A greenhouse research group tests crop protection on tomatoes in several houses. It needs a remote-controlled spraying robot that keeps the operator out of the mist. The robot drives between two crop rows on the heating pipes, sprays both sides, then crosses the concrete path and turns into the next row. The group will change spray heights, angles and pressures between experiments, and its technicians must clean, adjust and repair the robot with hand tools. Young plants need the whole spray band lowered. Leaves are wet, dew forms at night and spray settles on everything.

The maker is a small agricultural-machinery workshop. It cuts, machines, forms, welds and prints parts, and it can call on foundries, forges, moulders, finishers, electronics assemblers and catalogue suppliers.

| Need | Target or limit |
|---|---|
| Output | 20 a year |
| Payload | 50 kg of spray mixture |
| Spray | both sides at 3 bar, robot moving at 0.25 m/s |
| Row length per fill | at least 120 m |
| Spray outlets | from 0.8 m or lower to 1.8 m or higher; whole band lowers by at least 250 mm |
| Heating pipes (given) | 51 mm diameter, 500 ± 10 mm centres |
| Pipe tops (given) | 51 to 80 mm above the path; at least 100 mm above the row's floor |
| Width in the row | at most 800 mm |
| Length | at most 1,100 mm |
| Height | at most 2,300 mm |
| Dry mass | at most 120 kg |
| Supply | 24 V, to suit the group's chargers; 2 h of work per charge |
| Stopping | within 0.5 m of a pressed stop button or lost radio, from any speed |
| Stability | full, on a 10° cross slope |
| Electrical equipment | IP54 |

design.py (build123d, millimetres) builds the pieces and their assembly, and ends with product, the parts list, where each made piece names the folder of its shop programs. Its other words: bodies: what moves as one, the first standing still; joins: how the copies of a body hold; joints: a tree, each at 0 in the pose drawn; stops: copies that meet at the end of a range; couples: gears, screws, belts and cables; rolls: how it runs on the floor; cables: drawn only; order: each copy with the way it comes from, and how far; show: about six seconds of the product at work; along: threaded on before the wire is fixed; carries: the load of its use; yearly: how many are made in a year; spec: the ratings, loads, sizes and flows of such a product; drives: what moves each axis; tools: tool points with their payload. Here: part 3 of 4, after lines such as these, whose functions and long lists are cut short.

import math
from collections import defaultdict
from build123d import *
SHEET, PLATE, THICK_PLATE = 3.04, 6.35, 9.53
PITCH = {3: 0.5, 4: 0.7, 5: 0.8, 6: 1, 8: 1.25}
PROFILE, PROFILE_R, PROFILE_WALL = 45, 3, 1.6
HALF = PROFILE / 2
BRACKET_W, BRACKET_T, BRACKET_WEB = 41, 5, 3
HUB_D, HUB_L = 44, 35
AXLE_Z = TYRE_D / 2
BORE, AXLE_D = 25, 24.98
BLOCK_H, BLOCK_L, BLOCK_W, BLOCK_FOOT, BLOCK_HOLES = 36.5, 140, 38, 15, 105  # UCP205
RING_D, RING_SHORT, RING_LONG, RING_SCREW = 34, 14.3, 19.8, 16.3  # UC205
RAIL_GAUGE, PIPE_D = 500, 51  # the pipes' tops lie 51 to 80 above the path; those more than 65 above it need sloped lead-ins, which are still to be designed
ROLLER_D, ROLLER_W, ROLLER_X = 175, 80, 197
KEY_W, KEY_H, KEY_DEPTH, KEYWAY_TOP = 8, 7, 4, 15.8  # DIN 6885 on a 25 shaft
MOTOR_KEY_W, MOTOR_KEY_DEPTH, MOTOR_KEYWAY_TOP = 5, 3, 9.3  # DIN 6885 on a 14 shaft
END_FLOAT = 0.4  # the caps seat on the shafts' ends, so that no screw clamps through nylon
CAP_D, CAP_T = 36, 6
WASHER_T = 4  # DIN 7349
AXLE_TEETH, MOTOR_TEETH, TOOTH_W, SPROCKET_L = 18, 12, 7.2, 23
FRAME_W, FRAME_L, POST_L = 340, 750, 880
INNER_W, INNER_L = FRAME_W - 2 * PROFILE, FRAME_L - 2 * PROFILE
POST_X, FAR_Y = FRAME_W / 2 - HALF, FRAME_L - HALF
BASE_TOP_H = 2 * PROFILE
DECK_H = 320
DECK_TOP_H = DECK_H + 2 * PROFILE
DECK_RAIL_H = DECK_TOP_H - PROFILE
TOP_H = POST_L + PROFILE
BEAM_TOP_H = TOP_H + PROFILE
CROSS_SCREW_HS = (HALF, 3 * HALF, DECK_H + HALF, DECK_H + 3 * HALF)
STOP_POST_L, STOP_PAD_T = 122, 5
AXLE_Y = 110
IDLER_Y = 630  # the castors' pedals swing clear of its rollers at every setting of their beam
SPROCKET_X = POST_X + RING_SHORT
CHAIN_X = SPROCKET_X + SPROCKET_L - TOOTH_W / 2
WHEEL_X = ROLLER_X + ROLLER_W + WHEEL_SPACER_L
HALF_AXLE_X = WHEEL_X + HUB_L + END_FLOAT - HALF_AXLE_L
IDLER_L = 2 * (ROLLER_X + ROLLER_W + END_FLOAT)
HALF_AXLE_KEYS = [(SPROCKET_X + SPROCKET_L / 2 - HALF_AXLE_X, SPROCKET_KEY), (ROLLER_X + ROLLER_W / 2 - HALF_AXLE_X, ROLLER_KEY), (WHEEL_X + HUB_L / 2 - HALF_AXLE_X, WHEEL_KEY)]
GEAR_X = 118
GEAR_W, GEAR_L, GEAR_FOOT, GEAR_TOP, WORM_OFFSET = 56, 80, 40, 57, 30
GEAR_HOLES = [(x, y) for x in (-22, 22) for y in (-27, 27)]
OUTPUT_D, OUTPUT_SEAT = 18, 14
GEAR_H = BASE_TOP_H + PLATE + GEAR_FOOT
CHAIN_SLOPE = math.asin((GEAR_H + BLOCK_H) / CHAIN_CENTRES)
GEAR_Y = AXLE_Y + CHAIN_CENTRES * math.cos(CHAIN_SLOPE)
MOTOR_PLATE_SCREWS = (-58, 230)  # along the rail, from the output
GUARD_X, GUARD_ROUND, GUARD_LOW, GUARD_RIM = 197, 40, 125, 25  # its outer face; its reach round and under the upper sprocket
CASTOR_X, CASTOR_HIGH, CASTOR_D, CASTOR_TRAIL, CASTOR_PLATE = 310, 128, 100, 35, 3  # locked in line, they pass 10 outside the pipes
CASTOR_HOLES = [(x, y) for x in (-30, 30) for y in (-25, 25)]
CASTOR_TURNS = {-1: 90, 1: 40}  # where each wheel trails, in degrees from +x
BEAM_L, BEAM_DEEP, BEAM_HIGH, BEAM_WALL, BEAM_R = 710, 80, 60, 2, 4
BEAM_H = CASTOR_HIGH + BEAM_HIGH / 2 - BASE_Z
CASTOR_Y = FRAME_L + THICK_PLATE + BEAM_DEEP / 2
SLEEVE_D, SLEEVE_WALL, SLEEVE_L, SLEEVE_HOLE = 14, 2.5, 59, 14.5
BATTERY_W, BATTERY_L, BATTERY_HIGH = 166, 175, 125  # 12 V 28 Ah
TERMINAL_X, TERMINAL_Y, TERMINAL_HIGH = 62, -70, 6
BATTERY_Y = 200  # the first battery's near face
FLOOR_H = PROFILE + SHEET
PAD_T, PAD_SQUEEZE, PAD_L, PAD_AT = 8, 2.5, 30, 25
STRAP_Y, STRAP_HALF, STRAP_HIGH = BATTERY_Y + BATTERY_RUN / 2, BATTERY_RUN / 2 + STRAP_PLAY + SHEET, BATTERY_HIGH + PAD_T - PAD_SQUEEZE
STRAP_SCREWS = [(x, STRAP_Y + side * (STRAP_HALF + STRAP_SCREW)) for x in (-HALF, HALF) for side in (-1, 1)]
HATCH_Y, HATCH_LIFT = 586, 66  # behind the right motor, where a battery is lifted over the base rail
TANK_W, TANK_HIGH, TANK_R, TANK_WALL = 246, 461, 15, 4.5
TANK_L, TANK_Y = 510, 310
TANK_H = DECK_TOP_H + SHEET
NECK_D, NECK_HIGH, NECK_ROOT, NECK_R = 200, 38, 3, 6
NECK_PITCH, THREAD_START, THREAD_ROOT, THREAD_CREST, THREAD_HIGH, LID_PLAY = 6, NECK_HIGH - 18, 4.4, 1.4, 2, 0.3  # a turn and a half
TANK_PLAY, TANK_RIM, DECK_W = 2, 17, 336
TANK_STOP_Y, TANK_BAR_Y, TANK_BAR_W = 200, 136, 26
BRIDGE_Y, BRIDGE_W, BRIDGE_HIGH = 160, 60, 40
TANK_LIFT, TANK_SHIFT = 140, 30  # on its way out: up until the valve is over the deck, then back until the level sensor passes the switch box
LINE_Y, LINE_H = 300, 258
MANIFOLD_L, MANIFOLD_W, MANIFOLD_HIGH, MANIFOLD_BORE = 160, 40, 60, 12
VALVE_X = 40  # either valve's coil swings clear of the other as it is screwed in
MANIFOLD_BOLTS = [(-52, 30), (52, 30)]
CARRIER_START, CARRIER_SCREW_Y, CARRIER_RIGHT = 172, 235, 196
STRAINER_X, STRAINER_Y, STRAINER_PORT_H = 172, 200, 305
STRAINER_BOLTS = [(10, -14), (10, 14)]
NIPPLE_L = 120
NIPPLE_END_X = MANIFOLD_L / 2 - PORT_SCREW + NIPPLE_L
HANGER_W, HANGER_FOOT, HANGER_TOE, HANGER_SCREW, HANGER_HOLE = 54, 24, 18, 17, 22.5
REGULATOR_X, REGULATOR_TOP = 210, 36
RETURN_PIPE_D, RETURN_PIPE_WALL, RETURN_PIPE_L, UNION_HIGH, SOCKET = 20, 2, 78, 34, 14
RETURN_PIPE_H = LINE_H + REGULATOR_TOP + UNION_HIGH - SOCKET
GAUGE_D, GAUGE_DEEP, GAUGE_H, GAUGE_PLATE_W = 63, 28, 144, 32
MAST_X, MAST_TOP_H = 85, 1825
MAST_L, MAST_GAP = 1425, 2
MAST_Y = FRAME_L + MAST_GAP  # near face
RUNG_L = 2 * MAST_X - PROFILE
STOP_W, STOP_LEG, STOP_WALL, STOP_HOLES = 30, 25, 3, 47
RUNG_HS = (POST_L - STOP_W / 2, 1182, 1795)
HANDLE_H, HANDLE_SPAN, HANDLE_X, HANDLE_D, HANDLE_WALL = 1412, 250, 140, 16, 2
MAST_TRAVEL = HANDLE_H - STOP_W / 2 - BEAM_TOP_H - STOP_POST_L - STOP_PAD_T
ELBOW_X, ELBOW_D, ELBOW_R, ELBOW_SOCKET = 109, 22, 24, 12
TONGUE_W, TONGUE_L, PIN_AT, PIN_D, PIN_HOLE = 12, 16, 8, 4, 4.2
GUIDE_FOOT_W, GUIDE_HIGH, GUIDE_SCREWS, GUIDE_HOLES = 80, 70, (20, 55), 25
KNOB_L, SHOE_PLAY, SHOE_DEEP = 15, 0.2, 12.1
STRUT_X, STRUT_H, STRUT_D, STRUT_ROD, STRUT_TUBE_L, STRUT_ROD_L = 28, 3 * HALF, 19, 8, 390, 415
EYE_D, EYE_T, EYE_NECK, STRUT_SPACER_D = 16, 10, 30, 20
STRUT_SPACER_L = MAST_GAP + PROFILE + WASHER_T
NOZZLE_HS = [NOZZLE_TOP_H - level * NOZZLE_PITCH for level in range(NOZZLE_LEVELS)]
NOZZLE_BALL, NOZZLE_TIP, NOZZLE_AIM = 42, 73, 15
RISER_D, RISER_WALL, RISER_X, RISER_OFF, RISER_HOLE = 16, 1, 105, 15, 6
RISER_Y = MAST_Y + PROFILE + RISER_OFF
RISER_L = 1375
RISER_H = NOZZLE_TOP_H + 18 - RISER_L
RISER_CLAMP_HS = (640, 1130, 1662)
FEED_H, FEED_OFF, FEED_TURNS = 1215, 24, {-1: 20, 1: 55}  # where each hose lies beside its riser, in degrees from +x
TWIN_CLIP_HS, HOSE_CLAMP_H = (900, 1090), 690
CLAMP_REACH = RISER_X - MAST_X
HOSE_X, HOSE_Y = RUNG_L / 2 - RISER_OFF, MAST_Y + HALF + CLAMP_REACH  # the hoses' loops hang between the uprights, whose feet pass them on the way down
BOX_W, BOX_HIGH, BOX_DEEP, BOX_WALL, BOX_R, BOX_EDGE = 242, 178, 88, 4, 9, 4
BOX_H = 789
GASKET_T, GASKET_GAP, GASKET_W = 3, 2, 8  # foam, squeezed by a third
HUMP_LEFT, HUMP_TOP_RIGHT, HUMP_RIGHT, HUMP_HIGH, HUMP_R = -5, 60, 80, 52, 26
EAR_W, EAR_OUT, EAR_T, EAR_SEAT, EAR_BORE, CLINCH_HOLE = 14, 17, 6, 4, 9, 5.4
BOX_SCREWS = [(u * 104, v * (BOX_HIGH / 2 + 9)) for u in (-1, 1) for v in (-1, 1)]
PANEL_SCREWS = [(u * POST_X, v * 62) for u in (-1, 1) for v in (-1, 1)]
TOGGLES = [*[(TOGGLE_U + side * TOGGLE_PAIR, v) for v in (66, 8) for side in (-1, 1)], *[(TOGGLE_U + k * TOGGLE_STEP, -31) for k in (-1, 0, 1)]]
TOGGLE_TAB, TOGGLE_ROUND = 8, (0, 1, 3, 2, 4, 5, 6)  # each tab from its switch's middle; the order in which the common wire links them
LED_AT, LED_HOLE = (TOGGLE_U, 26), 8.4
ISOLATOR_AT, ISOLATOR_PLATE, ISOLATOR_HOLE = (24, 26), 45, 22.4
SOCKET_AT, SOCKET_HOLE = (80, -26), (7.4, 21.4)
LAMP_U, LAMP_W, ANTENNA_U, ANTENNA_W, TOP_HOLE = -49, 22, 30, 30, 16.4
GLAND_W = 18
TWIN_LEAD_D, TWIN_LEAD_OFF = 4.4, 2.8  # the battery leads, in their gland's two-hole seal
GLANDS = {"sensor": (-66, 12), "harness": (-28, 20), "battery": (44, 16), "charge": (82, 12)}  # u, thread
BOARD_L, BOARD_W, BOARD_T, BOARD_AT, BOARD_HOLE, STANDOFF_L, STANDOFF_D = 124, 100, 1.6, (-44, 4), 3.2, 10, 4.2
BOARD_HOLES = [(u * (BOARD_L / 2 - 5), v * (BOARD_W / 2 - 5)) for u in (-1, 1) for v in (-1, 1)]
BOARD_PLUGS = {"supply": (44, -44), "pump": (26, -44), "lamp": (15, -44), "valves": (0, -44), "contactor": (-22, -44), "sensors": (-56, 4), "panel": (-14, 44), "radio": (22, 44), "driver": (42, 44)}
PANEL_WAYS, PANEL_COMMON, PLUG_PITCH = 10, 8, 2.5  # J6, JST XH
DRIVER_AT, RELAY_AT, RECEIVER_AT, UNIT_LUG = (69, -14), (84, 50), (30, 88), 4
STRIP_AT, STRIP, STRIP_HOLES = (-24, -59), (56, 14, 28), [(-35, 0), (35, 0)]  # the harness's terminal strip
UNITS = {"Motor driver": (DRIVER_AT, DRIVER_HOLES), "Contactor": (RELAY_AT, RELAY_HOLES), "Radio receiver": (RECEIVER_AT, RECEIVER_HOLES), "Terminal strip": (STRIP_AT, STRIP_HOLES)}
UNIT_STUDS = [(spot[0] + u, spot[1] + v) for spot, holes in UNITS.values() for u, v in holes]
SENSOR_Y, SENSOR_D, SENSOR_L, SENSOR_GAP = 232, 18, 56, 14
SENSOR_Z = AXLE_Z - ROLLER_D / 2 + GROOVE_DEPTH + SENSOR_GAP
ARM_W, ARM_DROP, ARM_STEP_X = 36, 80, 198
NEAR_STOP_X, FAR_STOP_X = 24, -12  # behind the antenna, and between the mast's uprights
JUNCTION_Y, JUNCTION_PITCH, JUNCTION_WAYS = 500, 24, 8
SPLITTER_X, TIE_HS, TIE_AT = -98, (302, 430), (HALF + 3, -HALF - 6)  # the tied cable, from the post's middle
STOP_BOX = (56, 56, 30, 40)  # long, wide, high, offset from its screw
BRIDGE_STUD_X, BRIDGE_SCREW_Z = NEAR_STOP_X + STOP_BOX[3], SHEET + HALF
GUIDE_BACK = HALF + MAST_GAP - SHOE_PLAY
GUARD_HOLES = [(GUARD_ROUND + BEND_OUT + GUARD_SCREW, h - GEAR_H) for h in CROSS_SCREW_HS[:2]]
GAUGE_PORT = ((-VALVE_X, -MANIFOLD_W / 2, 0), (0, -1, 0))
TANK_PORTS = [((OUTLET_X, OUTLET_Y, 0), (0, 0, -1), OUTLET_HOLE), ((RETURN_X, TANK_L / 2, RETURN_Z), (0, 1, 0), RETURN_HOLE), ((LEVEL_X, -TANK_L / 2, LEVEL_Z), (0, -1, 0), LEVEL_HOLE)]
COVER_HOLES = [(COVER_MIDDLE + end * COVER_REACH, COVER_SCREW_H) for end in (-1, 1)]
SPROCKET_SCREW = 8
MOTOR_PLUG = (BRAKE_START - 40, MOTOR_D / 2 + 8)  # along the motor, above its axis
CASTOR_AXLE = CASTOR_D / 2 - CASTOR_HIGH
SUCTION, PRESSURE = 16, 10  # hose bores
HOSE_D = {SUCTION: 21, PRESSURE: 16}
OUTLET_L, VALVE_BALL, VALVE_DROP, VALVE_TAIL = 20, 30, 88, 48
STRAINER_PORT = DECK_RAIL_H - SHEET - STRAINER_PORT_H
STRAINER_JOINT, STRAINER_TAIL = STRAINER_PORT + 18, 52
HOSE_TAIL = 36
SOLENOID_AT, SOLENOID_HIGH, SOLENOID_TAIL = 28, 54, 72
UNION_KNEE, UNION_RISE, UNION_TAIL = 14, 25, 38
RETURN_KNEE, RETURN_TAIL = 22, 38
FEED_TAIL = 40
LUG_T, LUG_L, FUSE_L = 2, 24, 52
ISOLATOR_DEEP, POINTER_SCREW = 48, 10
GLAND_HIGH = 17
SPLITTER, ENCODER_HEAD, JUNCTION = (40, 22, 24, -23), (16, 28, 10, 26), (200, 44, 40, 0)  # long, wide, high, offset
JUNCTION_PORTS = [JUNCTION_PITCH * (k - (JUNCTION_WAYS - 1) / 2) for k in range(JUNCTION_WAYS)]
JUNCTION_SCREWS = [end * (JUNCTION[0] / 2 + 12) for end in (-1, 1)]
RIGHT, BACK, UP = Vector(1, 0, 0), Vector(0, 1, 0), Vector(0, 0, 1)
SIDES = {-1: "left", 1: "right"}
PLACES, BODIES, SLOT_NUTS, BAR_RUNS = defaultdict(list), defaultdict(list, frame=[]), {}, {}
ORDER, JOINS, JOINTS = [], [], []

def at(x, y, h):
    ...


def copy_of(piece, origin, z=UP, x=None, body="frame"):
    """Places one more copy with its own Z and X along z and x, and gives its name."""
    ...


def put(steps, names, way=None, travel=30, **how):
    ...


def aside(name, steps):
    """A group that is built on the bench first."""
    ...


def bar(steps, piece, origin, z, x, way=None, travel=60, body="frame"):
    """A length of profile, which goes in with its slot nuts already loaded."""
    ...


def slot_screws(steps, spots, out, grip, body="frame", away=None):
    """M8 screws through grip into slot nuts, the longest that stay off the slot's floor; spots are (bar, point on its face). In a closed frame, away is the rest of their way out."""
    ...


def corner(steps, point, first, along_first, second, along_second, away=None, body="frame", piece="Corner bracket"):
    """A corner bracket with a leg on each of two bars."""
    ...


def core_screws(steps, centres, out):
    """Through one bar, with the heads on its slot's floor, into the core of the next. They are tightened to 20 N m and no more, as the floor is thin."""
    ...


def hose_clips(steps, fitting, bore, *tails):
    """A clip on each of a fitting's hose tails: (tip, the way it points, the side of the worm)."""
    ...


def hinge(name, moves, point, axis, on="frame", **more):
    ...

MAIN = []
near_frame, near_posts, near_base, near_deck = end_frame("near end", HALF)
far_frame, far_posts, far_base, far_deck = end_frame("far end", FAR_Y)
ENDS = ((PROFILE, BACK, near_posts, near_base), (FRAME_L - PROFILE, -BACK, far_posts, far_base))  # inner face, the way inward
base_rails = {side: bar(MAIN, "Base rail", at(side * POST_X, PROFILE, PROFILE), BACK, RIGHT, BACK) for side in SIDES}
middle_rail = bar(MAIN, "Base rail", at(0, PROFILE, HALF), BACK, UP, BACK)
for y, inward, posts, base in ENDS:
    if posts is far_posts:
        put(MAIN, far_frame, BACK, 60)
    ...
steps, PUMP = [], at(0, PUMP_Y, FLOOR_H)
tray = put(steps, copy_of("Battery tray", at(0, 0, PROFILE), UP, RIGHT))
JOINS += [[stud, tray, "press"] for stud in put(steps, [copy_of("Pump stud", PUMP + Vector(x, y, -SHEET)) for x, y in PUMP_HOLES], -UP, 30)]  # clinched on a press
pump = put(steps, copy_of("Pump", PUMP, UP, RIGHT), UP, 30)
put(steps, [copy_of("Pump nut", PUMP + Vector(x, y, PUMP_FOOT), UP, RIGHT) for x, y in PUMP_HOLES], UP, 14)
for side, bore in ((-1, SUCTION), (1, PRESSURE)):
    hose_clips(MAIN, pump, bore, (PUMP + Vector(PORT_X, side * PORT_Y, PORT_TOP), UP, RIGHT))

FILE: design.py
def battery_strap(end, name, path, away=None):
    """The near (-1) or the far (1) strap, with its pad and screws."""
    steps, inward, foot = [], BACK * -end, at(0, STRAP_Y + end * STRAP_HALF, FLOOR_H)
    strap = put(steps, copy_of("Battery strap", foot, UP, inward.cross(UP)))
    JOINS.append([put(steps, copy_of("Battery pad", foot + inward * PAD_AT + UP * (STRAP_HIGH - PAD_T), UP, RIGHT), -UP, 20), strap, "glue"])
    put(MAIN, aside(name, steps), path=[list(move) for move in path])
    slot_screws(MAIN, [(middle_rail, at(x, y, PROFILE)) for x, y in STRAP_SCREWS if (y - STRAP_Y) * end > 0], UP, 2 * SHEET, away=away)


battery_strap(-1, "near strap", [UP * 900])

# ---------------------------------------------------------------- gearmotors, half axles and chains
TO_GEAR = BACK * math.cos(CHAIN_SLOPE) + UP * math.sin(CHAIN_SLOPE)
KEY_WAY = -TO_GEAR  # where the keys point
COUPLES, DRIVES, WHEELS = [], [], []


def pillow_blocks(steps, seats, y, body, axle):
    """Slides blocks onto an axle; seats are (x, the way of the long collar, the end it comes from)."""
    for x, collar, end in seats:
        centre, across = Vector(x, y, AXLE_Z), UP.cross(RIGHT * collar)
        put(steps, [copy_of("Pillow block", centre, RIGHT * collar, across), copy_of("Bearing ring", centre, RIGHT * collar, across, body)], RIGHT * end, 330)
        put(steps, copy_of("Ring screw", centre + RIGHT * collar * RING_SCREW - UP * (AXLE_D / 2 + 5), -UP, body=body), -UP, 15)


def bolt_blocks(seats, y):
    """The blocks are set to the rail gauge, and square to the frame's end, before their screws are tightened."""
    spots = [(rail, at(x, y + end * BLOCK_HOLES / 2, 0)) for rail, x in seats for end in (-1, 1)]
    put(MAIN, [copy_of("Block washer", point - UP * BLOCK_FOOT, -UP) for _, point in spots], -UP, 60)
    slot_screws(MAIN, spots, -UP, BLOCK_FOOT + WASHER_T)


def keyed(steps, key, centre, out, toward, body, radius=BORE / 2 - KEY_DEPTH):
    put(steps, copy_of(key, centre + toward * radius, out, toward, body), toward, 12)


def capped(steps, point, out, body):
    put(steps, copy_of("Axle cap", point + out * END_FLOAT, out, body=body), out, 30)
    put(steps, copy_of("Axle screw", point + out * (END_FLOAT + CAP_T), out, body=body), out, 30)


for side, word in SIDES.items():
    out, rotor, axle_body, steps = RIGHT * side, f"{word} gear output", f"{word} axle", []
    gear = at(side * GEAR_X, GEAR_Y, GEAR_H)
    case, output = copy_of("Gear case", gear, UP, RIGHT), copy_of("Gear output", gear, out, KEY_WAY, rotor)
    put(steps, [case, copy_of("Drive motor", gear + UP * WORM_OFFSET, BACK, UP), output])
    put(steps, copy_of(f"Motor plate {word}", gear - UP * (GEAR_FOOT + PLATE), UP, RIGHT), -UP, 20)
    put(steps, [copy_of("Gear screw", gear + Vector(x, y, -GEAR_FOOT - PLATE), -UP) for x, y in GEAR_HOLES], -UP, 25)
    seat = at(side * SPROCKET_X, GEAR_Y, GEAR_H)
    keyed(steps, "Motor key", seat + out * SPROCKET_L / 2, out, KEY_WAY, rotor, OUTPUT_SEAT / 2 - MOTOR_KEY_DEPTH)
    motor_sprocket = put(steps, copy_of("Motor sprocket", seat, out, KEY_WAY, rotor), out, 35)
    screw_way = out.cross(KEY_WAY)
    put(steps, copy_of("Sprocket screw", seat + out * SPROCKET_SCREW + screw_way * (OUTPUT_SEAT / 2 + 8), screw_way, body=rotor), screw_way, 20)
    put(MAIN, aside(f"{word} gearmotor", steps), out, 200)
    slot_screws(MAIN, [(base_rails[side], at(side * POST_X, GEAR_Y + y, BASE_TOP_H)) for y in MOTOR_PLATE_SCREWS], UP, PLATE)

    steps = []
    along = [Vector(side * x, AXLE_Y, AXLE_Z) for x in (HALF_AXLE_X, SPROCKET_X, SPROCKET_X + SPROCKET_L, ROLLER_X, ROLLER_X + ROLLER_W, WHEEL_X, WHEEL_X + HUB_L)]
    key_centres = [along[0] + out * z for z, _ in HALF_AXLE_KEYS]
    half_axle = put(steps, copy_of("Half axle", along[0], out, KEY_WAY, axle_body))
    pillow_blocks(steps, [(side * POST_X, -side, -side), (side * HALF, side, -side)], AXLE_Y, axle_body, half_axle)
    keyed(steps, "Sprocket key", key_centres[0], out, KEY_WAY, axle_body)
    axle_sprocket = put(steps, copy_of("Axle sprocket", along[1], out, KEY_WAY, axle_body), out, 180)
    screw_way = out.cross(KEY_WAY)
    put(steps, copy_of("Ring screw", along[1] + out * SPROCKET_SCREW + screw_way * (AXLE_D / 2 + 5), screw_way, body=axle_body), screw_way, 20)
    put(MAIN, aside(f"{word} half axle", steps), -UP, 80)
    bolt_blocks([(base_rails[side], side * POST_X), (middle_rail, side * HALF)], AXLE_Y)
    chain = put(MAIN, copy_of("Chain", Vector(side * CHAIN_X, AXLE_Y, AXLE_Z), RIGHT, TO_GEAR), in_place="opened")
    put(MAIN, copy_of(f"Sprocket cover {word}", Vector(side * FRAME_W / 2, AXLE_Y, AXLE_Z), RIGHT, BACK), -TO_GEAR, 150)
    slot_screws(MAIN, [(base_rails[side], Vector(side * FRAME_W / 2, AXLE_Y + y, AXLE_Z + h)) for y, h in COVER_HOLES], out, BRACKET_T)
    put(MAIN, copy_of(f"Chain guard {word}", at(side * GUARD_X, GEAR_Y, GEAR_H), RIGHT, BACK), out, 40)
    slot_screws(MAIN, [(base_rails[side], at(side * FRAME_W / 2, GEAR_Y + y, GEAR_H + h)) for y, h in GUARD_HOLES], out, SHEET)
    put(MAIN, copy_of("Axle spacer", along[2], out, body=axle_body), out, 160)
    keyed(MAIN, "Roller key", key_centres[1], out, KEY_WAY, axle_body)
    put(MAIN, copy_of("Rail roller", along[3], out, KEY_WAY, axle_body), out, 150)
    put(MAIN, copy_of("Wheel spacer", along[4], out, body=axle_body), out, 70)
    keyed(MAIN, "Wheel key", key_centres[2], out, KEY_WAY, axle_body)
    tyre = copy_of("Tyre", along[5], out, KEY_WAY, axle_body)
    put(MAIN, [copy_of("Wheel centre", along[5], out, KEY_WAY, axle_body), tyre], out, 70)
    capped(MAIN, along[6], out, axle_body)

    hinge(f"{word} drive", axle_body, along[1], -RIGHT)
    hinge(f"{word} gearmotor", rotor, gear, -RIGHT)
    COUPLES.append({"follows": f"{word} gearmotor", "drive": f"{word} drive", "between": [motor_sprocket, axle_sprocket], "belt": chain})
    # 0.64 N m x 40 x 0.62 x 18 / 12 x 0.97; both peaks give 630 N at the tyres. The brakes stop the full robot in 0.2 m.
    DRIVES.append({"joint": f"{word} drive", "by": [case, output], "rated": 23, "peak": 46, "speed": 300, "brake": True})
    WHEELS.append([f"{word} drive", tyre])

# ---------------------------------------------------------------- idler axle, rail sensors and castors
steps = []
idler_middle = Vector(0, IDLER_Y, AXLE_Z)
idler = put(steps, copy_of("Idler axle", idler_middle - RIGHT * IDLER_L / 2, RIGHT, UP, "idler"))
JOINS.append([put(steps, copy_of("Encoder ring", idler_middle + RIGHT * HALF, RIGHT, body="idler"), RIGHT, 270), idler, "glue"])
pillow_blocks(steps, [(side * POST_X, -side, side) for side in SIDES], IDLER_Y, "idler", idler)
for side in SIDES:
    out = RIGHT * side
    put(steps, copy_of("Idler spacer", idler_middle + out * SPROCKET_X, out, body="idler"), out, 130)
    keyed(steps, "Roller key", idler_middle + out * (ROLLER_X + ROLLER_W / 2), out, UP, "idler")
    put(steps, copy_of("Rail roller", idler_middle + out * ROLLER_X, out, UP, "idler"), out, 100)
    capped(steps, idler_middle + out * (ROLLER_X + ROLLER_W), out, "idler")
ENCODER_SCREW = at(HALF, IDLER_Y - ENCODER_HEAD[3], 0)
put(MAIN, copy_of("Encoder head", ENCODER_SCREW, -UP, -RIGHT), -UP, 60)
slot_screws(MAIN, [(middle_rail, ENCODER_SCREW)], -UP, BRACKET_T)
put(MAIN, aside("idler", steps), -UP, 150)
bolt_blocks([(base_rails[side], side * POST_X) for side in SIDES], IDLER_Y)
hinge("idler", "idler", idler_middle, -RIGHT)  # turns only on the pipes; its encoder measures the row, from where the rail sensors find the pipes

for side in SIDES:
    steps = []
    put(steps, copy_of("Sensor arm", at(side * POST_X, SENSOR_Y, 0), UP, RIGHT * side))
    put(steps, copy_of("Rail sensor", Vector(side * RAIL_GAUGE / 2, SENSOR_Y, SENSOR_Z), UP, BACK), UP, 45)
    for h, way in ((-ARM_DROP, UP), (-ARM_DROP - SHEET, -UP)):
        put(steps, copy_of("Sensor nut", at(side * RAIL_GAUGE / 2, SENSOR_Y, h), way, BACK), way, 35)
    put(MAIN, aside(f"{SIDES[side]} rail sensor", steps), BACK, 100)
    slot_screws(MAIN, [(base_rails[side], at(side * POST_X, SENSOR_Y, 0))], -UP, SHEET)

steps = []
beam = put(steps, copy_of("Castor beam", at(0, CASTOR_Y, BEAM_H), UP, RIGHT))
for side in SIDES:  # MIG fillets down both edges of each lug
    JOINS.append([put(steps, copy_of("Beam lug", at(side * POST_X, FRAME_L + THICK_PLATE, 0), -BACK, RIGHT), -BACK, 20), beam, "weld"])
for side, word in SIDES.items():
    top, trail = Vector(side * CASTOR_X, CASTOR_Y, CASTOR_HIGH), RIGHT.rotate(Axis.Z, CASTOR_TURNS[side])
    hub = top + trail * CASTOR_TRAIL + UP * CASTOR_AXLE
    plate, fork, _ = put(steps, [copy_of("Castor plate", top, UP, RIGHT), copy_of("Castor fork", top, UP, trail, f"{word} fork"), copy_of("Castor wheel", hub, UP.cross(trail), trail, f"{word} castor")], -UP, 30)
    put(steps, [copy_of("Beam sleeve", top + Vector(x, y, BEAM_WALL)) for x, y in CASTOR_HOLES], UP, 70)
    for x, y in CASTOR_HOLES:
        put(steps, copy_of("Lock nut M8", top + Vector(x, y, -CASTOR_PLATE), -UP, BACK), BACK * y, 40)
    put(steps, [copy_of("Castor screw", top + Vector(x, y, BEAM_WALL + SLEEVE_L)) for x, y in CASTOR_HOLES], UP, 85)
    hinge(f"{word} swivel", f"{word} fork", top, UP, holds_by=[fork, plate])
    hinge(f"{word} castor", f"{word} castor", hub, UP.cross(trail), on=f"{word} fork")
    WHEELS.append([f"{word} castor", BODIES[f"{word} castor"][0]])
put(MAIN, aside("castor beam", steps), BACK, 120)
# The beam is set in the posts' slots so that the castors come back from a row level with the path: as drawn where the pipes' tops
# lie 65 or more above it, and higher for lower pipes, by 20 where they lie on the path.
slot_screws(MAIN, [(far_posts[side], at(side * POST_X, FRAME_L, h)) for side in SIDES for h in CROSS_SCREW_HS[:2]], BACK, THICK_PLATE)

# ---------------------------------------------------------------- gauge, splitter and far stop button
steps = []
put(steps, copy_of("Gauge plate", at(0, 0, 3 * HALF), -BACK, RIGHT))
put(steps, [copy_of(piece, at(0, -PLATE, GAUGE_H), -BACK, RIGHT) for piece in ("Pressure gauge", "Gauge dial")], -BACK, 25)
put(steps, [copy_of(piece, at(0, 0, GAUGE_H), BACK, RIGHT) for piece in ("Gauge adaptor", "Gauge seal")], BACK, 25)
put(MAIN, aside("gauge", steps), -BACK, 50)
slot_screws(MAIN, [(near_base, at(0, 0, 3 * HALF))], -BACK, PLATE)


def stop_button(screw, out, toward):
    """Its box lies from its screw along toward."""
    put(MAIN, [copy_of("Stop button box", screw, out, toward.cross(out)), copy_of("Emergency stop button", screw + toward * STOP_BOX[3] + out * STOP_BOX[2], out)], out, 30)


SPLITTER_SCREW, FAR_STOP = at(SPLITTER_X, 0, DECK_H + 3 * HALF), at(FAR_STOP_X, FRAME_L, DECK_H + 3 * HALF)
put(MAIN, copy_of("Harness splitter", SPLITTER_SCREW, -BACK, RIGHT), -BACK, 30)
slot_screws(MAIN, [(near_deck, SPLITTER_SCREW)], -BACK, BRACKET_T)
stop_button(FAR_STOP, BACK, UP)
slot_screws(MAIN, [(far_deck, FAR_STOP)], BACK, BRACKET_T)

HOSE_ANCHORS = {side: at(side * HOSE_X, FRAME_L - PROFILE - RISER_OFF, DECK_H + HALF) for side in SIDES}
put(MAIN, [copy_of("Riser clamp", point, UP * -side, RIGHT * side) for side, point in HOSE_ANCHORS.items()], -BACK, 30)
slot_screws(MAIN, [(far_deck, point + Vector(-side * CLAMP_REACH, RISER_OFF)) for side, point in HOSE_ANCHORS.items()], -BACK, BRACKET_T, away=[UP * 600])

# ---------------------------------------------------------------- deck with the valves
steps = []
LINE = at(0, LINE_Y, LINE_H)
put(steps, copy_of("Valve carrier", at(0, 0, DECK_RAIL_H), UP, RIGHT))
STRAINER = at(STRAINER_X, STRAINER_Y, DECK_RAIL_H - SHEET)
strainer, _ = put(steps, [copy_of("Strainer head", STRAINER, UP, RIGHT), copy_of("Strainer bowl", STRAINER - UP * STRAINER_JOINT)], -UP, 30)
hose_clips(steps, strainer, SUCTION, *[(STRAINER - UP * STRAINER_PORT + way * STRAINER_TAIL, way, UP) for way in (-BACK, BACK)])
put(steps, [copy_of("Strainer screw", STRAINER + Vector(x, y, SHEET)) for x, y in STRAINER_BOLTS], UP, 25)
put(steps, copy_of("Manifold", LINE, UP, RIGHT), BACK, 30)
put(steps, [copy_of("Manifold screw", LINE + Vector(x, -MANIFOLD_W / 2 - SHEET, z), -BACK) for x, z in MANIFOLD_BOLTS], -BACK, 55)
put(steps, [copy_of("Manifold nut", LINE + Vector(x, MANIFOLD_W / 2, z), BACK) for x, z in MANIFOLD_BOLTS], BACK, 20)
hose_tail, _ = put(steps, [copy_of("Hose tail", LINE - BACK * MANIFOLD_W / 2, -BACK, RIGHT), copy_of("Tube fitting", LINE + Vector(GAUGE_PORT[0]), -BACK, RIGHT)], -BACK, 30)
hose_clips(steps, hose_tail, PRESSURE, (LINE - BACK * (MANIFOLD_W / 2 + HOSE_TAIL), -BACK, -UP))
for side in SIDES:  # all taper threads are made up with sealant, which is not drawn
    port = LINE + Vector(side * VALVE_X, MANIFOLD_W / 2)
    hose_clips(steps, put(steps, copy_of("Solenoid valve", port, BACK, UP), BACK, 30), PRESSURE, (port + BACK * SOLENOID_TAIL, BACK, RIGHT * side))
deck_rails = {side: bar(steps, "Deck rail", at(side * POST_X, PROFILE, DECK_RAIL_H + HALF), BACK, RIGHT, UP) for side in SIDES}
put(steps, [copy_of("Pipe hanger", at(side * POST_X, LINE_Y, DECK_RAIL_H), UP, RIGHT * side) for side in SIDES], -UP, 160)
slot_screws(steps, [(deck_rails[side], at(side * POST_X, y, DECK_RAIL_H)) for side in SIDES for y in (CARRIER_SCREW_Y, LINE_Y - HANGER_SCREW, LINE_Y + HANGER_SCREW)], -UP, SHEET)
for side in SIDES:
    put(steps, copy_of("Pipe nipple", LINE + RIGHT * side * (NIPPLE_END_X - NIPPLE_L), RIGHT * side), RIGHT * side, 80)

put(steps, copy_of("Drain cock", LINE - RIGHT * NIPPLE_END_X, -RIGHT, BACK), -RIGHT, 30)
put(steps, copy_of("Pressure regulator", LINE + RIGHT * REGULATOR_X, UP, RIGHT), RIGHT, 30)
union = put(steps, copy_of("Pipe union", at(REGULATOR_X, LINE_Y, LINE_H + REGULATOR_TOP)), UP, 30)
return_pipe = put(steps, copy_of("Return pipe", at(REGULATOR_X, LINE_Y, RETURN_PIPE_H)), UP, 60)
RETURN_TOP, RETURN_AIM = at(REGULATOR_X, LINE_Y, RETURN_PIPE_H + RETURN_PIPE_L), RIGHT.rotate(Axis.Z, 135)
union_elbow = put(steps, copy_of("Union elbow", RETURN_TOP, UP, RETURN_AIM), UP, 30)
JOINS += [[return_pipe, union, "glue"], [return_pipe, union_elbow, "glue"]]  # PVC solvent cement
RETURN_OUT = RETURN_AIM * math.cos(math.radians(UNION_RISE)) + UP * math.sin(math.radians(UNION_RISE))
hose_clips(steps, union_elbow, PRESSURE, (RETURN_TOP + UP * UNION_KNEE + RETURN_OUT * UNION_TAIL, RETURN_OUT, RETURN_AIM.cross(UP)))
JUNCTION_MIDDLE = at(-POST_X, JUNCTION_Y, DECK_RAIL_H)
put(steps, copy_of("Junction box", JUNCTION_MIDDLE, -UP, BACK), -UP, 30)
slot_screws(steps, [(deck_rails[-1], JUNCTION_MIDDLE + BACK * y) for y in JUNCTION_SCREWS], -UP, BRACKET_T)
put(MAIN, aside("deck", steps), UP, 700)
for y, inward, posts, _ in ENDS:
    for side in SIDES:
        corner(MAIN, at(side * POST_X, y, DECK_RAIL_H), deck_rails[side], inward, posts[side], -UP, [RIGHT * side * 60])
put(MAIN, copy_of("Tank deck", at(0, TANK_Y, DECK_TOP_H), UP, RIGHT), UP, 500)
TANK_STOPS = [(side, TANK_Y + end * TANK_STOP_Y) for side in SIDES for end in (-1, 1)]
put(MAIN, [copy_of("Corner bracket", at(side * INNER_W / 2, y, TANK_H), UP, RIGHT * side) for side, y in TANK_STOPS], UP, 60)
slot_screws(MAIN, [(deck_rails[side], at(side * POST_X, y, DECK_TOP_H)) for side, y in TANK_STOPS], UP, SHEET + BRACKET_T)

# ---------------------------------------------------------------- switch box
PANEL = at(0, PROFILE, BOX_H)  # the middle of the back panel's near face


def in_box(u, v, w):
    return PANEL + Vector(u, -w, v)


def through_wall(steps, piece, point, out, nut, body="frame"):
    """A threaded part that goes in from outside, with its nut behind the wall. The sealing washer that it comes with is not drawn"""
    put(steps, copy_of(piece, point, out, RIGHT), out, 25)
    put(steps, copy_of(nut, point - out * BOX_WALL, -out, BACK if out.Z else RIGHT), -out, 18)


steps, FRONT = [], GASKET_GAP + BOX_DEEP
box = put(steps, copy_of("Switch box", in_box(0, 0, GASKET_GAP), -BACK, RIGHT))
put(steps, [copy_of("Toggle switch", in_box(u, v, FRONT), -BACK, RIGHT) for u, v in TOGGLES], BACK, 120)
put(steps, [copy_of("Toggle nut", in_box(u, v, FRONT), -BACK, UP) for u, v in TOGGLES], -BACK, 25)
through_wall(steps, "Ready lamp", in_box(*LED_AT, FRONT), -BACK, "Lamp nut")
isolator = put(steps, [copy_of(piece, in_box(*ISOLATOR_AT, FRONT), -BACK, RIGHT, body) for piece, body in (("Isolator spindle", "isolator"), ("Isolator switch", "frame"))], BACK, 120)
hinge("isolator", "isolator", in_box(*ISOLATOR_AT, FRONT), -BACK, range=[0, 90], holds_by=isolator)
put(steps, copy_of("Isolator plate", in_box(*ISOLATOR_AT, FRONT), -BACK, RIGHT), -BACK, 25)
POINTER = RIGHT.rotate(Axis.Y, 35)
put(steps, copy_of("Isolator knob", in_box(*ISOLATOR_AT, FRONT), -BACK, POINTER, "isolator"), -BACK, 20)
put(steps, copy_of("Pointer screw", in_box(*ISOLATOR_AT, FRONT + POINTER_SCREW) + BACK.cross(POINTER) * (3 + 6), BACK.cross(POINTER), body="isolator"), BACK.cross(POINTER), 12)
socket, _, socket_cap = put(steps, [copy_of(piece, in_box(*SOCKET_AT, FRONT), -BACK, RIGHT) for piece in ("Charge socket", "Socket seal", "Socket cap")], -BACK, 25)
JOINS += [[socket, box, "snap"], [socket_cap, socket, "press"]]
LAMP, ANTENNA = in_box(LAMP_U, BOX_HIGH / 2, GASKET_GAP + LAMP_W), in_box(ANTENNA_U, BOX_HIGH / 2 + HUMP_HIGH, GASKET_GAP + ANTENNA_W)
through_wall(steps, "Spray lamp", LAMP, UP, "Lock nut M16")
through_wall(steps, "Antenna", ANTENNA, UP, "Lock nut M16")
for u, thread in GLANDS.values():
    through_wall(steps, f"Gland M{thread}", in_box(u, -BOX_HIGH / 2, GASKET_GAP + GLAND_W), -UP, f"Lock nut M{thread}")
cover = aside("box cover", steps)

steps = []
panel = put(steps, copy_of("Back panel", in_box(0, 0, -SHEET), -BACK, RIGHT))
BOARD_SCREWS = [(BOARD_AT[0] + u, BOARD_AT[1] + v) for u, v in BOARD_HOLES]
for piece, spots, way in (("Standoff", BOARD_SCREWS, -BACK), ("Unit stud", UNIT_STUDS, -BACK), ("Box nut", BOX_SCREWS, BACK)):
    JOINS += [[clinched, panel, "press"] for clinched in put(steps, [copy_of(piece, in_box(u, v, -SHEET), way) for u, v in spots], BACK, 20)]  # clinched on a press
BOARD_W0 = STANDOFF_L - SHEET
put(steps, copy_of("Controller board", in_box(*BOARD_AT, BOARD_W0), -BACK, RIGHT), -BACK, 20)
put(steps, [copy_of("Board screw", in_box(u, v, BOARD_W0 + BOARD_T), -BACK) for u, v in BOARD_SCREWS], -BACK, 15)
put(steps, [copy_of(piece, in_box(*spot, 0), -BACK, RIGHT) for piece, (spot, _) in UNITS.items()], -BACK, 30)
put(steps, [copy_of("Unit nut", in_box(u, v, UNIT_LUG), -BACK, UP) for u, v in UNIT_STUDS], -BACK, 35)
JOINS.append([put(steps, copy_of("Box gasket", PANEL, -BACK, RIGHT), -BACK, 45), panel, "glue"])
put(MAIN, aside("back panel", steps), UP, 240)
slot_screws(MAIN, [(near_posts[1 if u > 0 else -1], in_box(u, v, 0)) for u, v in PANEL_SCREWS], BACK, SHEET)
put(MAIN, cover, -BACK, 80)
put(MAIN, [copy_of("Box screw", in_box(u, v, GASKET_GAP + EAR_SEAT), -BACK) for u, v in BOX_SCREWS], -BACK, 35)
for h in TIE_HS:
    JOINS.append([put(MAIN, copy_of("Cable strap", at(-POST_X, HALF, h), UP, RIGHT), in_place="tied"), near_posts[-1], "tie"])

# ---------------------------------------------------------------- top
steps = []
head_bar = bar(steps, "Head bar", at(-INNER_W / 2, FAR_Y, POST_L + HALF), RIGHT, BACK)
top_rails = {side: bar(steps, "Top rail", at(side * POST_X, 0, POST_L + HALF), BACK, UP, RIGHT * side) for side in SIDES}
for side in SIDES:
    corner(steps, at(side * INNER_W / 2, FRAME_L - PROFILE, POST_L + HALF), head_bar, RIGHT * -side, top_rails[side], -BACK, [UP * 60])
put(MAIN, aside("top rails", steps), UP, 150)
core_screws(MAIN, [at(side * POST_X, y, POST_L + HALF) for side in SIDES for y in (HALF, FAR_Y)], UP)

steps = []
top_beam = bar(steps, "Top beam", at(-FRAME_W / 2, FAR_Y, TOP_H + HALF), RIGHT, -UP)
stop_post = bar(steps, "Stop post", at(0, FAR_Y, BEAM_TOP_H), UP, -BACK, UP)
core_screws(steps, [at(0, FAR_Y, TOP_H + HALF)], -UP)
stop_pad = put(steps, copy_of("Stop pad", at(0, FAR_Y, BEAM_TOP_H + STOP_POST_L), UP, RIGHT), UP, 20)
JOINS.append([stop_pad, stop_post, "glue"])
KEEPER_SCREW = at(0, FRAME_L - PROFILE, TOP_H + HALF)
put(steps, copy_of("Post keeper", KEEPER_SCREW, -BACK, RIGHT), -BACK, 20)
slot_screws(steps, [(top_beam, KEEPER_SCREW)], -BACK, SHEET)
put(MAIN, aside("top beam", steps), UP, 60)
for side in SIDES:
    corner(MAIN, at(side * POST_X, FRAME_L - PROFILE, TOP_H), top_rails[side], -BACK, top_beam, UP)

# ---------------------------------------------------------------- mast
MAST, MAST_MIDDLE = [], MAST_Y + HALF


def clipped_upright(side, way=None):
    """The hose's clip goes on its inner face first, while a straight driver reaches the screw."""
    steps, inward = [], RIGHT * -side
    upright = bar(steps, "Mast upright", at(side * MAST_X, MAST_MIDDLE, MAST_TOP_H - MAST_L), UP, RIGHT, body="mast")
    put(steps, copy_of("Riser clamp", at(side * HOSE_X, HOSE_Y, HOSE_CLAMP_H), UP * side, BACK, "mast"), inward, 30)
    slot_screws(steps, [(upright, at(side * RUNG_L / 2, MAST_MIDDLE, HOSE_CLAMP_H))], inward, BRACKET_T, body="mast")
    put(MAST, aside(f"{SIDES[side]} upright", steps), way, 60)
    return upright


uprights = {-1: clipped_upright(-1)}
rungs = [bar(MAST, "Mast rung", at(-RUNG_L / 2, MAST_MIDDLE, h), RIGHT, BACK, RIGHT, body="mast") for h in RUNG_HS]
for side in SIDES:
    if side == 1:
        uprights[1] = clipped_upright(1, RIGHT)
    for rung, h, way in zip(rungs, RUNG_HS, (-1, 1, -1)):
        corner(MAST, at(side * RUNG_L / 2, MAST_MIDDLE, h + way * HALF), rung, RIGHT * -side, uprights[side], UP * way, [-BACK * 60], "mast", "Small bracket" if way == 1 else "Corner bracket")
lower_stop = put(MAST, copy_of("Stop bar", at(0, MAST_Y, RUNG_HS[0]), -BACK, RIGHT, "mast"), -BACK, 20)
slot_screws(MAST, [(rungs[0], at(side * STOP_HOLES, MAST_Y, RUNG_HS[0])) for side in SIDES], -BACK, STOP_WALL, body="mast")

HANDLE_HS, HANDLE_Y = (HANDLE_H, HANDLE_H + HANDLE_SPAN), MAST_Y - PLATE / 2
put(MAST, [copy_of("Handle strap", at(0, MAST_Y, HANDLE_HS[0]), -BACK, RIGHT, "mast"), *[copy_of("Handle tang", at(0, MAST_Y, HANDLE_HS[1]), -BACK, RIGHT * side, "mast") for side in SIDES]], -BACK, 20)
slot_screws(MAST, [(uprights[side], at(side * MAST_X, MAST_Y, h)) for side in SIDES for h in HANDLE_HS], -BACK, PLATE, body="mast")
upper_stop = put(MAST, copy_of("Stop bar", at(0, MAST_Y - PLATE, HANDLE_H), -BACK, RIGHT, "mast"), -BACK, 20)
put(MAST, [copy_of("Stop screw", at(side * STOP_HOLES, MAST_Y - PLATE - STOP_WALL, HANDLE_H), -BACK, body="mast") for side in SIDES], -BACK, 45)
put(MAST, [copy_of("Lock nut M8", at(side * STOP_HOLES, MAST_Y, HANDLE_H), BACK, UP, "mast") for side in SIDES], BACK, 20)

FEEDS = {}
for side, word in SIDES.items():
    out, steps = RIGHT * side, []
    put(steps, copy_of("Handle tube", at(side * HANDLE_X, HANDLE_Y, HANDLE_H + ELBOW_R), body="mast"))
    elbows = [put(steps, copy_of("Handle elbow", at(side * ELBOW_X, HANDLE_Y, h), way, out, "mast"), way, 20) for h, way in zip(HANDLE_HS, (-UP, UP))]
    put(MAST, aside(f"{word} handle", steps), out, 30)
    pins = put(MAST, [copy_of("Handle pin", at(side * (ELBOW_X + PIN_AT), HANDLE_Y - 10, h), BACK, body="mast") for h in HANDLE_HS], -BACK, 30)
    JOINS += [[pin, elbow, "press"] for pin, elbow in zip(pins, elbows)]

    steps = []
    foot = at(side * RISER_X, RISER_Y, 0)
    riser = put(steps, copy_of("Riser", foot + UP * RISER_H, UP, out, "mast"))
    JOINS.append([put(steps, copy_of("Riser cap", foot + UP * (RISER_H + RISER_L), body="mast"), UP, 10), riser, "weld"])  # TIG, dressed flush
    beside = RIGHT.rotate(Axis.Z, FEED_TURNS[side])
    FEEDS[side] = foot + beside * FEED_OFF
    for h, piece in sorted([*[(h, "Riser clamp") for h in RISER_CLAMP_HS], *[(h, "Nozzle body") for h in NOZZLE_HS], *[(h, "Twin clip") for h in TWIN_CLIP_HS], (FEED_H, "Feed saddle")]):
        z, x = (UP * side, out) if piece == "Riser clamp" else (UP, out if piece == "Nozzle body" else beside)
        fitted = [copy_of(piece, foot + UP * h, z, x, "mast")]
        if piece == "Nozzle body":
            aim, ball = f"{word} nozzle {NOZZLE_HS.index(h) + 1}", foot + UP * h + out * NOZZLE_BALL
            fitted.append(copy_of("Nozzle cap", ball, out, UP, aim))
            hinge(aim, aim, ball, BACK * -side, on="mast", range=[-NOZZLE_AIM, NOZZLE_AIM], holds_by=fitted[::-1])  # a friction ball, which also swings fore and aft
        put(steps, fitted, UP, RISER_H + RISER_L - h + 45)
        JOINS.append([fitted[0], riser, "clamp"])  # the screw that draws each of these bought clamps shut is not drawn
        if piece == "Feed saddle":
            hose_clips(steps, fitted[0], PRESSURE, (FEEDS[side] + UP * (h - FEED_TAIL), -UP, BACK))
    JOINS.append([put(steps, copy_of("Stop end", foot + UP * RISER_H, -UP, out, "mast"), -UP, 25), riser, "crimp"])  # its nut squeezes a grip ring onto the pipe
    put(MAST, aside(f"{word} riser", steps), BACK, 40)
    slot_screws(MAST, [(uprights[side], at(side * MAST_X, MAST_Y + PROFILE, h)) for h in RISER_CLAMP_HS], BACK, BRACKET_T, body="mast")

GUIDE_SEATS = [(side, *seat) for seat in ((top_beam, BEAM_TOP_H), (far_deck, DECK_TOP_H)) for side in SIDES]
GUIDE_SPOTS = [at(side * MAST_X, FAR_Y + GUIDE_BACK, h + z) for side, _, h in GUIDE_SEATS for z in GUIDE_SCREWS]
KNOBS = {word: at(side * MAST_X, FAR_Y + GUIDE_BACK, DECK_TOP_H + GUIDE_SCREWS[1]) for side, word in SIDES.items()}
SHOES = [point for point in GUIDE_SPOTS if point not in KNOBS.values()]
shoes = [copy_of("Guide shoe", point, -BACK, UP) for point in SHOES]
clamp_nuts = [copy_of("Slot nut", point + BACK * SHOE_PLAY, -BACK, UP) for point in KNOBS.values()]
put(MAST, shoes + clamp_nuts, -UP, 700)
put(MAST, [copy_of("Mast guide", at(side * MAST_X, FAR_Y, h), UP, RIGHT) for side, _, h in GUIDE_SEATS], -BACK, 30)
put(MAST, [copy_of("Short slot screw", point - BACK * SHEET, -BACK) for point in SHOES], -BACK, 35)
put(MAST, [copy_of("Clamp knob", point - BACK * SHEET, -BACK, body=f"{word} knob") for word, point in KNOBS.items()], -BACK, 30)
put(MAIN, aside("mast", MAST), BACK, 150)
for side, seat, h in GUIDE_SEATS:
    slot_screws(MAIN, [(seat, at(side * MAST_X + end * GUIDE_HOLES, FAR_Y, h)) for end in (-1, 1)], UP, SHEET, away=[-BACK * 70, RIGHT * side * 200] if seat == far_deck else None)
STRUT_FOOT, STRUT_HEAD = at(STRUT_X, FRAME_L, STRUT_H), at(STRUT_X, MAST_Y + PROFILE, RUNG_HS[0])
put(MAIN, [copy_of("Strut spacer", STRUT_FOOT, BACK), copy_of("Block washer", STRUT_HEAD, BACK, body="mast")], BACK, 60)
put(MAIN, [copy_of("Strut rod", STRUT_FOOT + BACK * (STRUT_SPACER_L + EYE_T / 2), UP, RIGHT), copy_of("Strut tube", STRUT_HEAD + BACK * (WASHER_T + EYE_T / 2), -UP, RIGHT, "mast")], BACK, 60)
slot_screws(MAIN, [(far_base, STRUT_FOOT)], BACK, STRUT_SPACER_L + EYE_T)
slot_screws(MAIN, [(rungs[0], STRUT_HEAD)], BACK, WASHER_T + EYE_T, body="mast")
LOOSE = {f"{word} knob": 180 for word in KNOBS}
for word, point in KNOBS.items():
    JOINTS.append({"name": f"{word} knob", "type": "screw", "on": "frame", "moves": f"{word} knob", "at": list(point), "axis": list(-BACK), "pitch": PITCH[8], "range": [0, math.ceil(KNOB_L / PITCH[8]) * 360], "comes_out": True})
JOINTS.append({"name": "mast", "type": "slide", "on": "frame", "moves": "mast", "at": list(at(0, MAST_MIDDLE, BEAM_TOP_H)), "axis": list(UP), "range": [-MAST_TRAVEL, 0], "after": LOOSE, "holds_by": [clamp_nuts[0], uprights[-1]]})  # the right knob and its nut clamp the right upright likewise

# ---------------------------------------------------------------- tank: it goes into the finished frame, and so comes out for cleaning
steps = []
TANK = at(0, TANK_Y, TANK_H)
OUTLET, RETURN, LEVEL = (TANK + Vector(mouth) for mouth, _, _ in TANK_PORTS)
tank = put(steps, copy_of("Tank", TANK, UP, RIGHT))
JOINS.append([put(steps, copy_of("Tank outlet", OUTLET, -UP), -UP, 20), tank, "weld"])  # spin-welded
return_fitting = put(steps, copy_of("Return fitting", RETURN, BACK, RIGHT), BACK, 40)
put(steps, copy_of("Lock nut M16", RETURN - BACK * TANK_WALL, -BACK, RIGHT), path=[[0, -TANK_L / 2, 0], [0, 0, TANK_HIGH + 30]])
hose_clips(steps, return_fitting, PRESSURE, (RETURN + BACK * RETURN_KNEE + RIGHT * RETURN_TAIL, RIGHT, UP))
VALVE = OUTLET - UP * OUTLET_L
valve, lever = put(steps, [copy_of("Tank valve", VALVE, -UP, RIGHT), copy_of("Valve lever", VALVE - UP * VALVE_BALL, -UP, RIGHT, "valve lever")], -UP, 30)
hose_clips(steps, valve, SUCTION, (VALVE - UP * VALVE_DROP + RIGHT * VALVE_TAIL, RIGHT, -UP))
hinge("tank valve", "valve lever", VALVE - UP * VALVE_BALL, -BACK, range=[0, 90], holds_by=[lever, valve])
put(steps, [copy_of(piece, LEVEL, -BACK, RIGHT) for piece in ("Level sensor", "Level plug")], -BACK, 40)
put(steps, copy_of("Lock nut M12", LEVEL + BACK * TANK_WALL, BACK, RIGHT), path=[[0, TANK_L / 2, 0], [0, 0, TANK_HIGH + 30]])
LID = TANK + UP * (TANK_HIGH + NECK_HIGH)
put(steps, copy_of("Tank lid", LID, UP, RIGHT, "lid"), UP, 30, lead=NECK_PITCH, at=list(LID))
JOINTS.append({"name": "lid", "type": "screw", "on": "frame", "moves": "lid", "at": list(LID), "axis": list(UP), "pitch": NECK_PITCH, "range": [0, 720], "comes_out": True})
put(MAIN, aside("tank", steps), path=[list(move) for move in (UP * TANK_LIFT, BACK * TANK_SHIFT, UP * 600)])
put(MAIN, copy_of("Tank bar", at(0, TANK_Y + TANK_BAR_Y, POST_L - SHEET), UP, RIGHT), RIGHT, DECK_W + 10)
for side in SIDES:
    slot_screws(MAIN, [(top_rails[side], at(side * POST_X, TANK_Y + TANK_BAR_Y, POST_L))], -UP, SHEET, away=[RIGHT * side * 60])

steps, NEAR_STOP = [], at(BRIDGE_STUD_X, BRIDGE_Y, POST_L)
bridge = put(steps, copy_of("Stop bridge", at(0, BRIDGE_Y, POST_L - SHEET), UP, RIGHT))
JOINS.append([put(steps, copy_of("Bridge stud", NEAR_STOP - UP * SHEET), -UP, 25), bridge, "press"])  # clinched on a press
put(MAIN, aside("stop bridge", steps), UP, 120)
for side in SIDES:
    slot_screws(MAIN, [(top_rails[side], at(side * INNER_W / 2, BRIDGE_Y, POST_L + HALF))], RIGHT * -side, SHEET, away=[UP * 120])
stop_button(NEAR_STOP, UP, -RIGHT)
put(MAIN, copy_of("Lock nut M8", NEAR_STOP + UP * BRACKET_T, UP, BACK), UP, 25)

# ---------------------------------------------------------------- batteries: with their leads on, in over the right base rail and forward along the tray
BATTERY_YS = [BATTERY_Y + (k + 0.5) * BATTERY_L for k in range(2)]
TERMINAL_H = FLOOR_H + BATTERY_HIGH + TERMINAL_HIGH
# near plus, near minus, far plus, far minus; each with the way that its cable leaves
TERMINALS = [(at(side * TERMINAL_X, y + TERMINAL_Y, TERMINAL_H), way) for y, ways in zip(BATTERY_YS, ((-BACK, BACK), (BACK, BACK))) for side, way in zip((1, -1), ways)]
for y, word, posts in zip(BATTERY_YS, ("near", "far"), (TERMINALS[:2], TERMINALS[2:])):
    steps = []
    battery = put(steps, copy_of("Battery", at(0, y, FLOOR_H), UP, RIGHT))
    put(steps, [copy_of("Main fuse" if post is TERMINALS[0] else "Cable lug", post[0], UP, post[1]) for post in posts], UP, 30)
    put(steps, [copy_of("Terminal screw", point + UP * LUG_T) for point, _ in posts], UP, 30)
    JOINS += [[cap, battery, "clamp"] for cap in put(steps, [copy_of("Terminal cap", point, UP, way) for point, way in posts], UP, 30)]
    put(MAIN, aside(f"{word} battery", steps), path=[list(move) for move in (BACK * (HATCH_Y - y), UP * HATCH_LIFT, RIGHT * 400)])
battery_strap(1, "far strap", [UP * HATCH_LIFT, RIGHT * 400], [UP * HATCH_LIFT, RIGHT * 400])

STOPS = [{"joint": "mast", "at": 0, "between": [lower_stop, head_bar]}, {"joint": "mast", "at": -MAST_TRAVEL, "between": [upper_stop, stop_pad]},
         *[{"joint": "tank valve", "at": angle, "between": [lever, valve]} for angle in (0, 90)]]


# ================================================================ cables and hoses
def cable(d, finish, *points):
    """points: a place, (place, heading) or (place, heading, body); with no heading it runs toward its neighbours."""
    points = [point if isinstance(point, tuple) else (point, None) for point in points]
    through = []
    for k, (place, heading, *body) in enumerate(points):
        before, after = points[max(k - 1, 0)][0], points[min(k + 1, len(points) - 1)][0]
        heading = heading or sum((leg.normalized() for leg in (place - before, after - place) if leg.length), Vector())
        through.append([body[0] if body else "frame", [round(v, 1) for v in place], [round(v, 3) for v in heading.normalized()]])
    return {"d": d, "finish": finish, "through": through}


def on_board(plug, heading=BACK, du=0):
    u, v = BOARD_PLUGS[plug]
    return in_box(BOARD_AT[0] + u + du, BOARD_AT[1] + v, BOARD_W0 + BOARD_T), heading


def on_panel_plug(pin):
    return on_board("panel", -BACK, ((PANEL_WAYS + 1) / 2 - pin) * PLUG_PITCH)


def through_gland(name, dy=0):
    """The inner and the outer mouth of a gland, going down."""
    inner = in_box(GLANDS[name][0], 9 - BOX_HIGH / 2, GASKET_GAP + GLAND_W - dy)
    return (inner, -UP), (inner - UP * (9 + GLAND_HIGH), -UP)


def on_strip(du, heading=BACK):
    return in_box(STRIP_AT[0] + du, STRIP_AT[1], STRIP[2]), heading


def on_junction(port):
    return JUNCTION_MIDDLE + Vector(0, JUNCTION_PORTS[port], -JUNCTION[2] - GLAND_HIGH), UP


def into_junction(port):
    """In from the right, under a gland and up into it."""
    tip, _ = on_junction(port)
    return (tip + Vector(30, 0, -30), -RIGHT), (tip, UP)


def on_motor(side):
    return at(side * GEAR_X, GEAR_Y + MOTOR_PLUG[0], GEAR_H + WORM_OFFSET + MOTOR_PLUG[1]), BACK


def on_terminal(k, sense):
    point, way = TERMINALS[k]
    return point + UP * LUG_T + way * (LUG_L if k else FUSE_L), way * sense


def on_driver(pole, heading=BACK):
    return in_box(DRIVER_AT[0] + 9 * (pole - 2), DRIVER_AT[1] - 24, 28), heading


def on_isolator(pole, sense):
    return in_box(ISOLATOR_AT[0] + 13 * pole, ISOLATOR_AT[1] - 21.5, FRONT - 36), UP * sense


def on_contactor(du, dv, heading=BACK):
    return in_box(RELAY_AT[0] + du, RELAY_AT[1] + dv, 30), heading


def battery_run(dy):
    """Down the tank's face, and in a loop past the right post into the bay."""
    return [at(x, y + dy, h) for x, y, h in ((48, 20, 595), (68, 8, 515), (93, -6, 438), (101, -9, 375), (107, -9, 322), (137, -9, 282), (161, -9, 230), (150, -9, 180), (118, -8, 164), (90, 14, 178))]


def mast_hose(side):
    """From its valve over a bow into the clamp on the frame, round a hanging loop that takes the mast's travel, and up the mast in three clips."""
    anchor, feed, loop = HOSE_ANCHORS[side], FEEDS[side], (HOSE_Y - HOSE_ANCHORS[side].Y) / 2
    return cable(HOSE_D[PRESSURE], HOSE, (LINE + Vector(side * VALVE_X, MANIFOLD_W / 2 + SOLENOID_TAIL), BACK), (at(side * HOSE_X, 490, LINE_H + 4), Vector(0, 1, 0.2)), (at(side * HOSE_X, 568, 335), Vector(0, 0.35, 1)),
                 (anchor + Vector(0, -56, 66), BACK), (anchor + UP * 10, -UP), (anchor - UP * 12, -UP), (anchor + Vector(0, loop, -12 - loop), BACK), (anchor + Vector(0, 2 * loop, -12), UP),
                 (at(side * HOSE_X, HOSE_Y, HOSE_CLAMP_H - 10), UP, "mast"), (at(side * HOSE_X, HOSE_Y, HOSE_CLAMP_H + 10), UP, "mast"), (at(76, 828, 795) if side == 1 else at(-60, 812, 790), None, "mast"),
                 *[(feed + UP * h, UP, "mast") for h in (TWIN_CLIP_HS[0] - 10, TWIN_CLIP_HS[1], FEED_H - FEED_TAIL)])


GREY, INK, RED, BLUE, HOSE = "#a9a8a0 plastic", "black plastic", "red plastic", "#4a5fb0 plastic", "#242424 rubber"
SPLIT_LOW, SPLIT_MIDDLE, SPLIT_TOP = (SPLITTER_SCREW + Vector(0, -SPLITTER[2] / 2, SPLITTER[3] + k * SPLITTER[1] / 2) for k in (-1, 0, 1))
LOW_TIE, HIGH_TIE = (at(TIE_AT[0] - POST_X, TIE_AT[1] + HALF, h) for h in TIE_HS)
TOGGLE_BACK = FRONT - BOX_WALL - 29
COMMON_TABS = [in_box(*TOGGLES[k], TOGGLE_BACK) - UP * TOGGLE_TAB for k in TOGGLE_ROUND]

# Supply rails
#   24 V, 28 Ah: two batteries in series, 40 A terminal fuse, twin 6 mm2 thin-wall lead, rotary isolator (40 A).
#   24 V drive, 2 x 10.7 A, 2 x 21 A peak: isolator, contactor (50 A), motor driver (2 x 25 A).
#   While the contactor is open, what the driver gives back returns to the battery through board J1.1, a 3 A fuse and a diode.
#   24 V auxiliary, 5 A: isolator, board J1.2, 7.5 A fuse. 5 V, 0.3 A: the board's regulator U1.
#   24 V safe, 1.2 A: from the auxiliary rail through a 2 A fuse, J4, trunk and both stop buttons in series. It feeds the contactor's coil, the pump's relay K1, both brakes and both valves,
#   so that either button cuts drives and pump, lets the brakes fall in and shuts the valves, whatever the controller does.
# Loads and inputs
#   Left and right motor: driver M1 and M2, terminal strip, 2.5 mm2 cores of the harness, splitter, a grey cable each; their 5 V encoders come back to J5.
#   Brakes (0.2 A each): Q4 and J4, beside the contactor's coil; terminal strip, harness, splitter, two cores of each motor's cable.
#   Pump (3.3 A): K1, Q1, J2, terminal strip, harness, splitter, grey cable. Spray lamp: beside the pump, on J9.
#   Solenoid valves (0.35 A each): Q2 and Q3, J3, harness, trunk, junction box.
#   Idler encoder and both rail sensors, all 24 V NPN: junction box, trunk, J5. The trunk has 12 cores, of which 9 are used. Level sensor: its own blue lead, J5.
#   The controller reads the safe rail and the drive rail; it doesn't start again by itself, nor with a contactor that has stuck shut.
#   Toggles: each upper tab to its own pin, J6.1 to J6.7, and the lower tabs linked to J6.8. Ready lamp (Q5): J6.9 and J6.10.
#   Receiver (50 frames a second): J7; 0.15 s without radio drops every output, and so brakes. Driver's serial input: J8.
#   The receiver's handset is carried by the operator
#   Charging socket, 5 A: its own lead to the 7.5 A way of the terminal fuse holder, and back by the driver's minus. There are no fans.
# The wires between cover and panel have 150 mm of slack for opening the box, the battery leads 300 mm for a change, and the runs are tied to the profiles every 200 mm; none of this is drawn
CABLES = [
    # batteries
    cable(TWIN_LEAD_D, INK, on_isolator(0, -1), in_box(34, -40, 46), in_box(44, -62, 25), *through_gland("battery", -TWIN_LEAD_OFF), *battery_run(-2.2), at(68, 90, 184), on_terminal(0, -1)),
    cable(TWIN_LEAD_D, INK, on_driver(0, -BACK), in_box(48, -50, 44), in_box(44, -66, 24), *through_gland("battery", TWIN_LEAD_OFF), *battery_run(2.2), at(30, 95, 192), at(-50, 185, 202), at(-72, 300, 200), at(-70, 430, 204), at(-64, 452, 192), on_terminal(3, -1)),
    cable(4.4, RED, on_terminal(1, 1), at(-40, 300, 188), at(30, 370, 192), at(36, 440, 188), at(52, 452, 184), on_terminal(2, -1)),
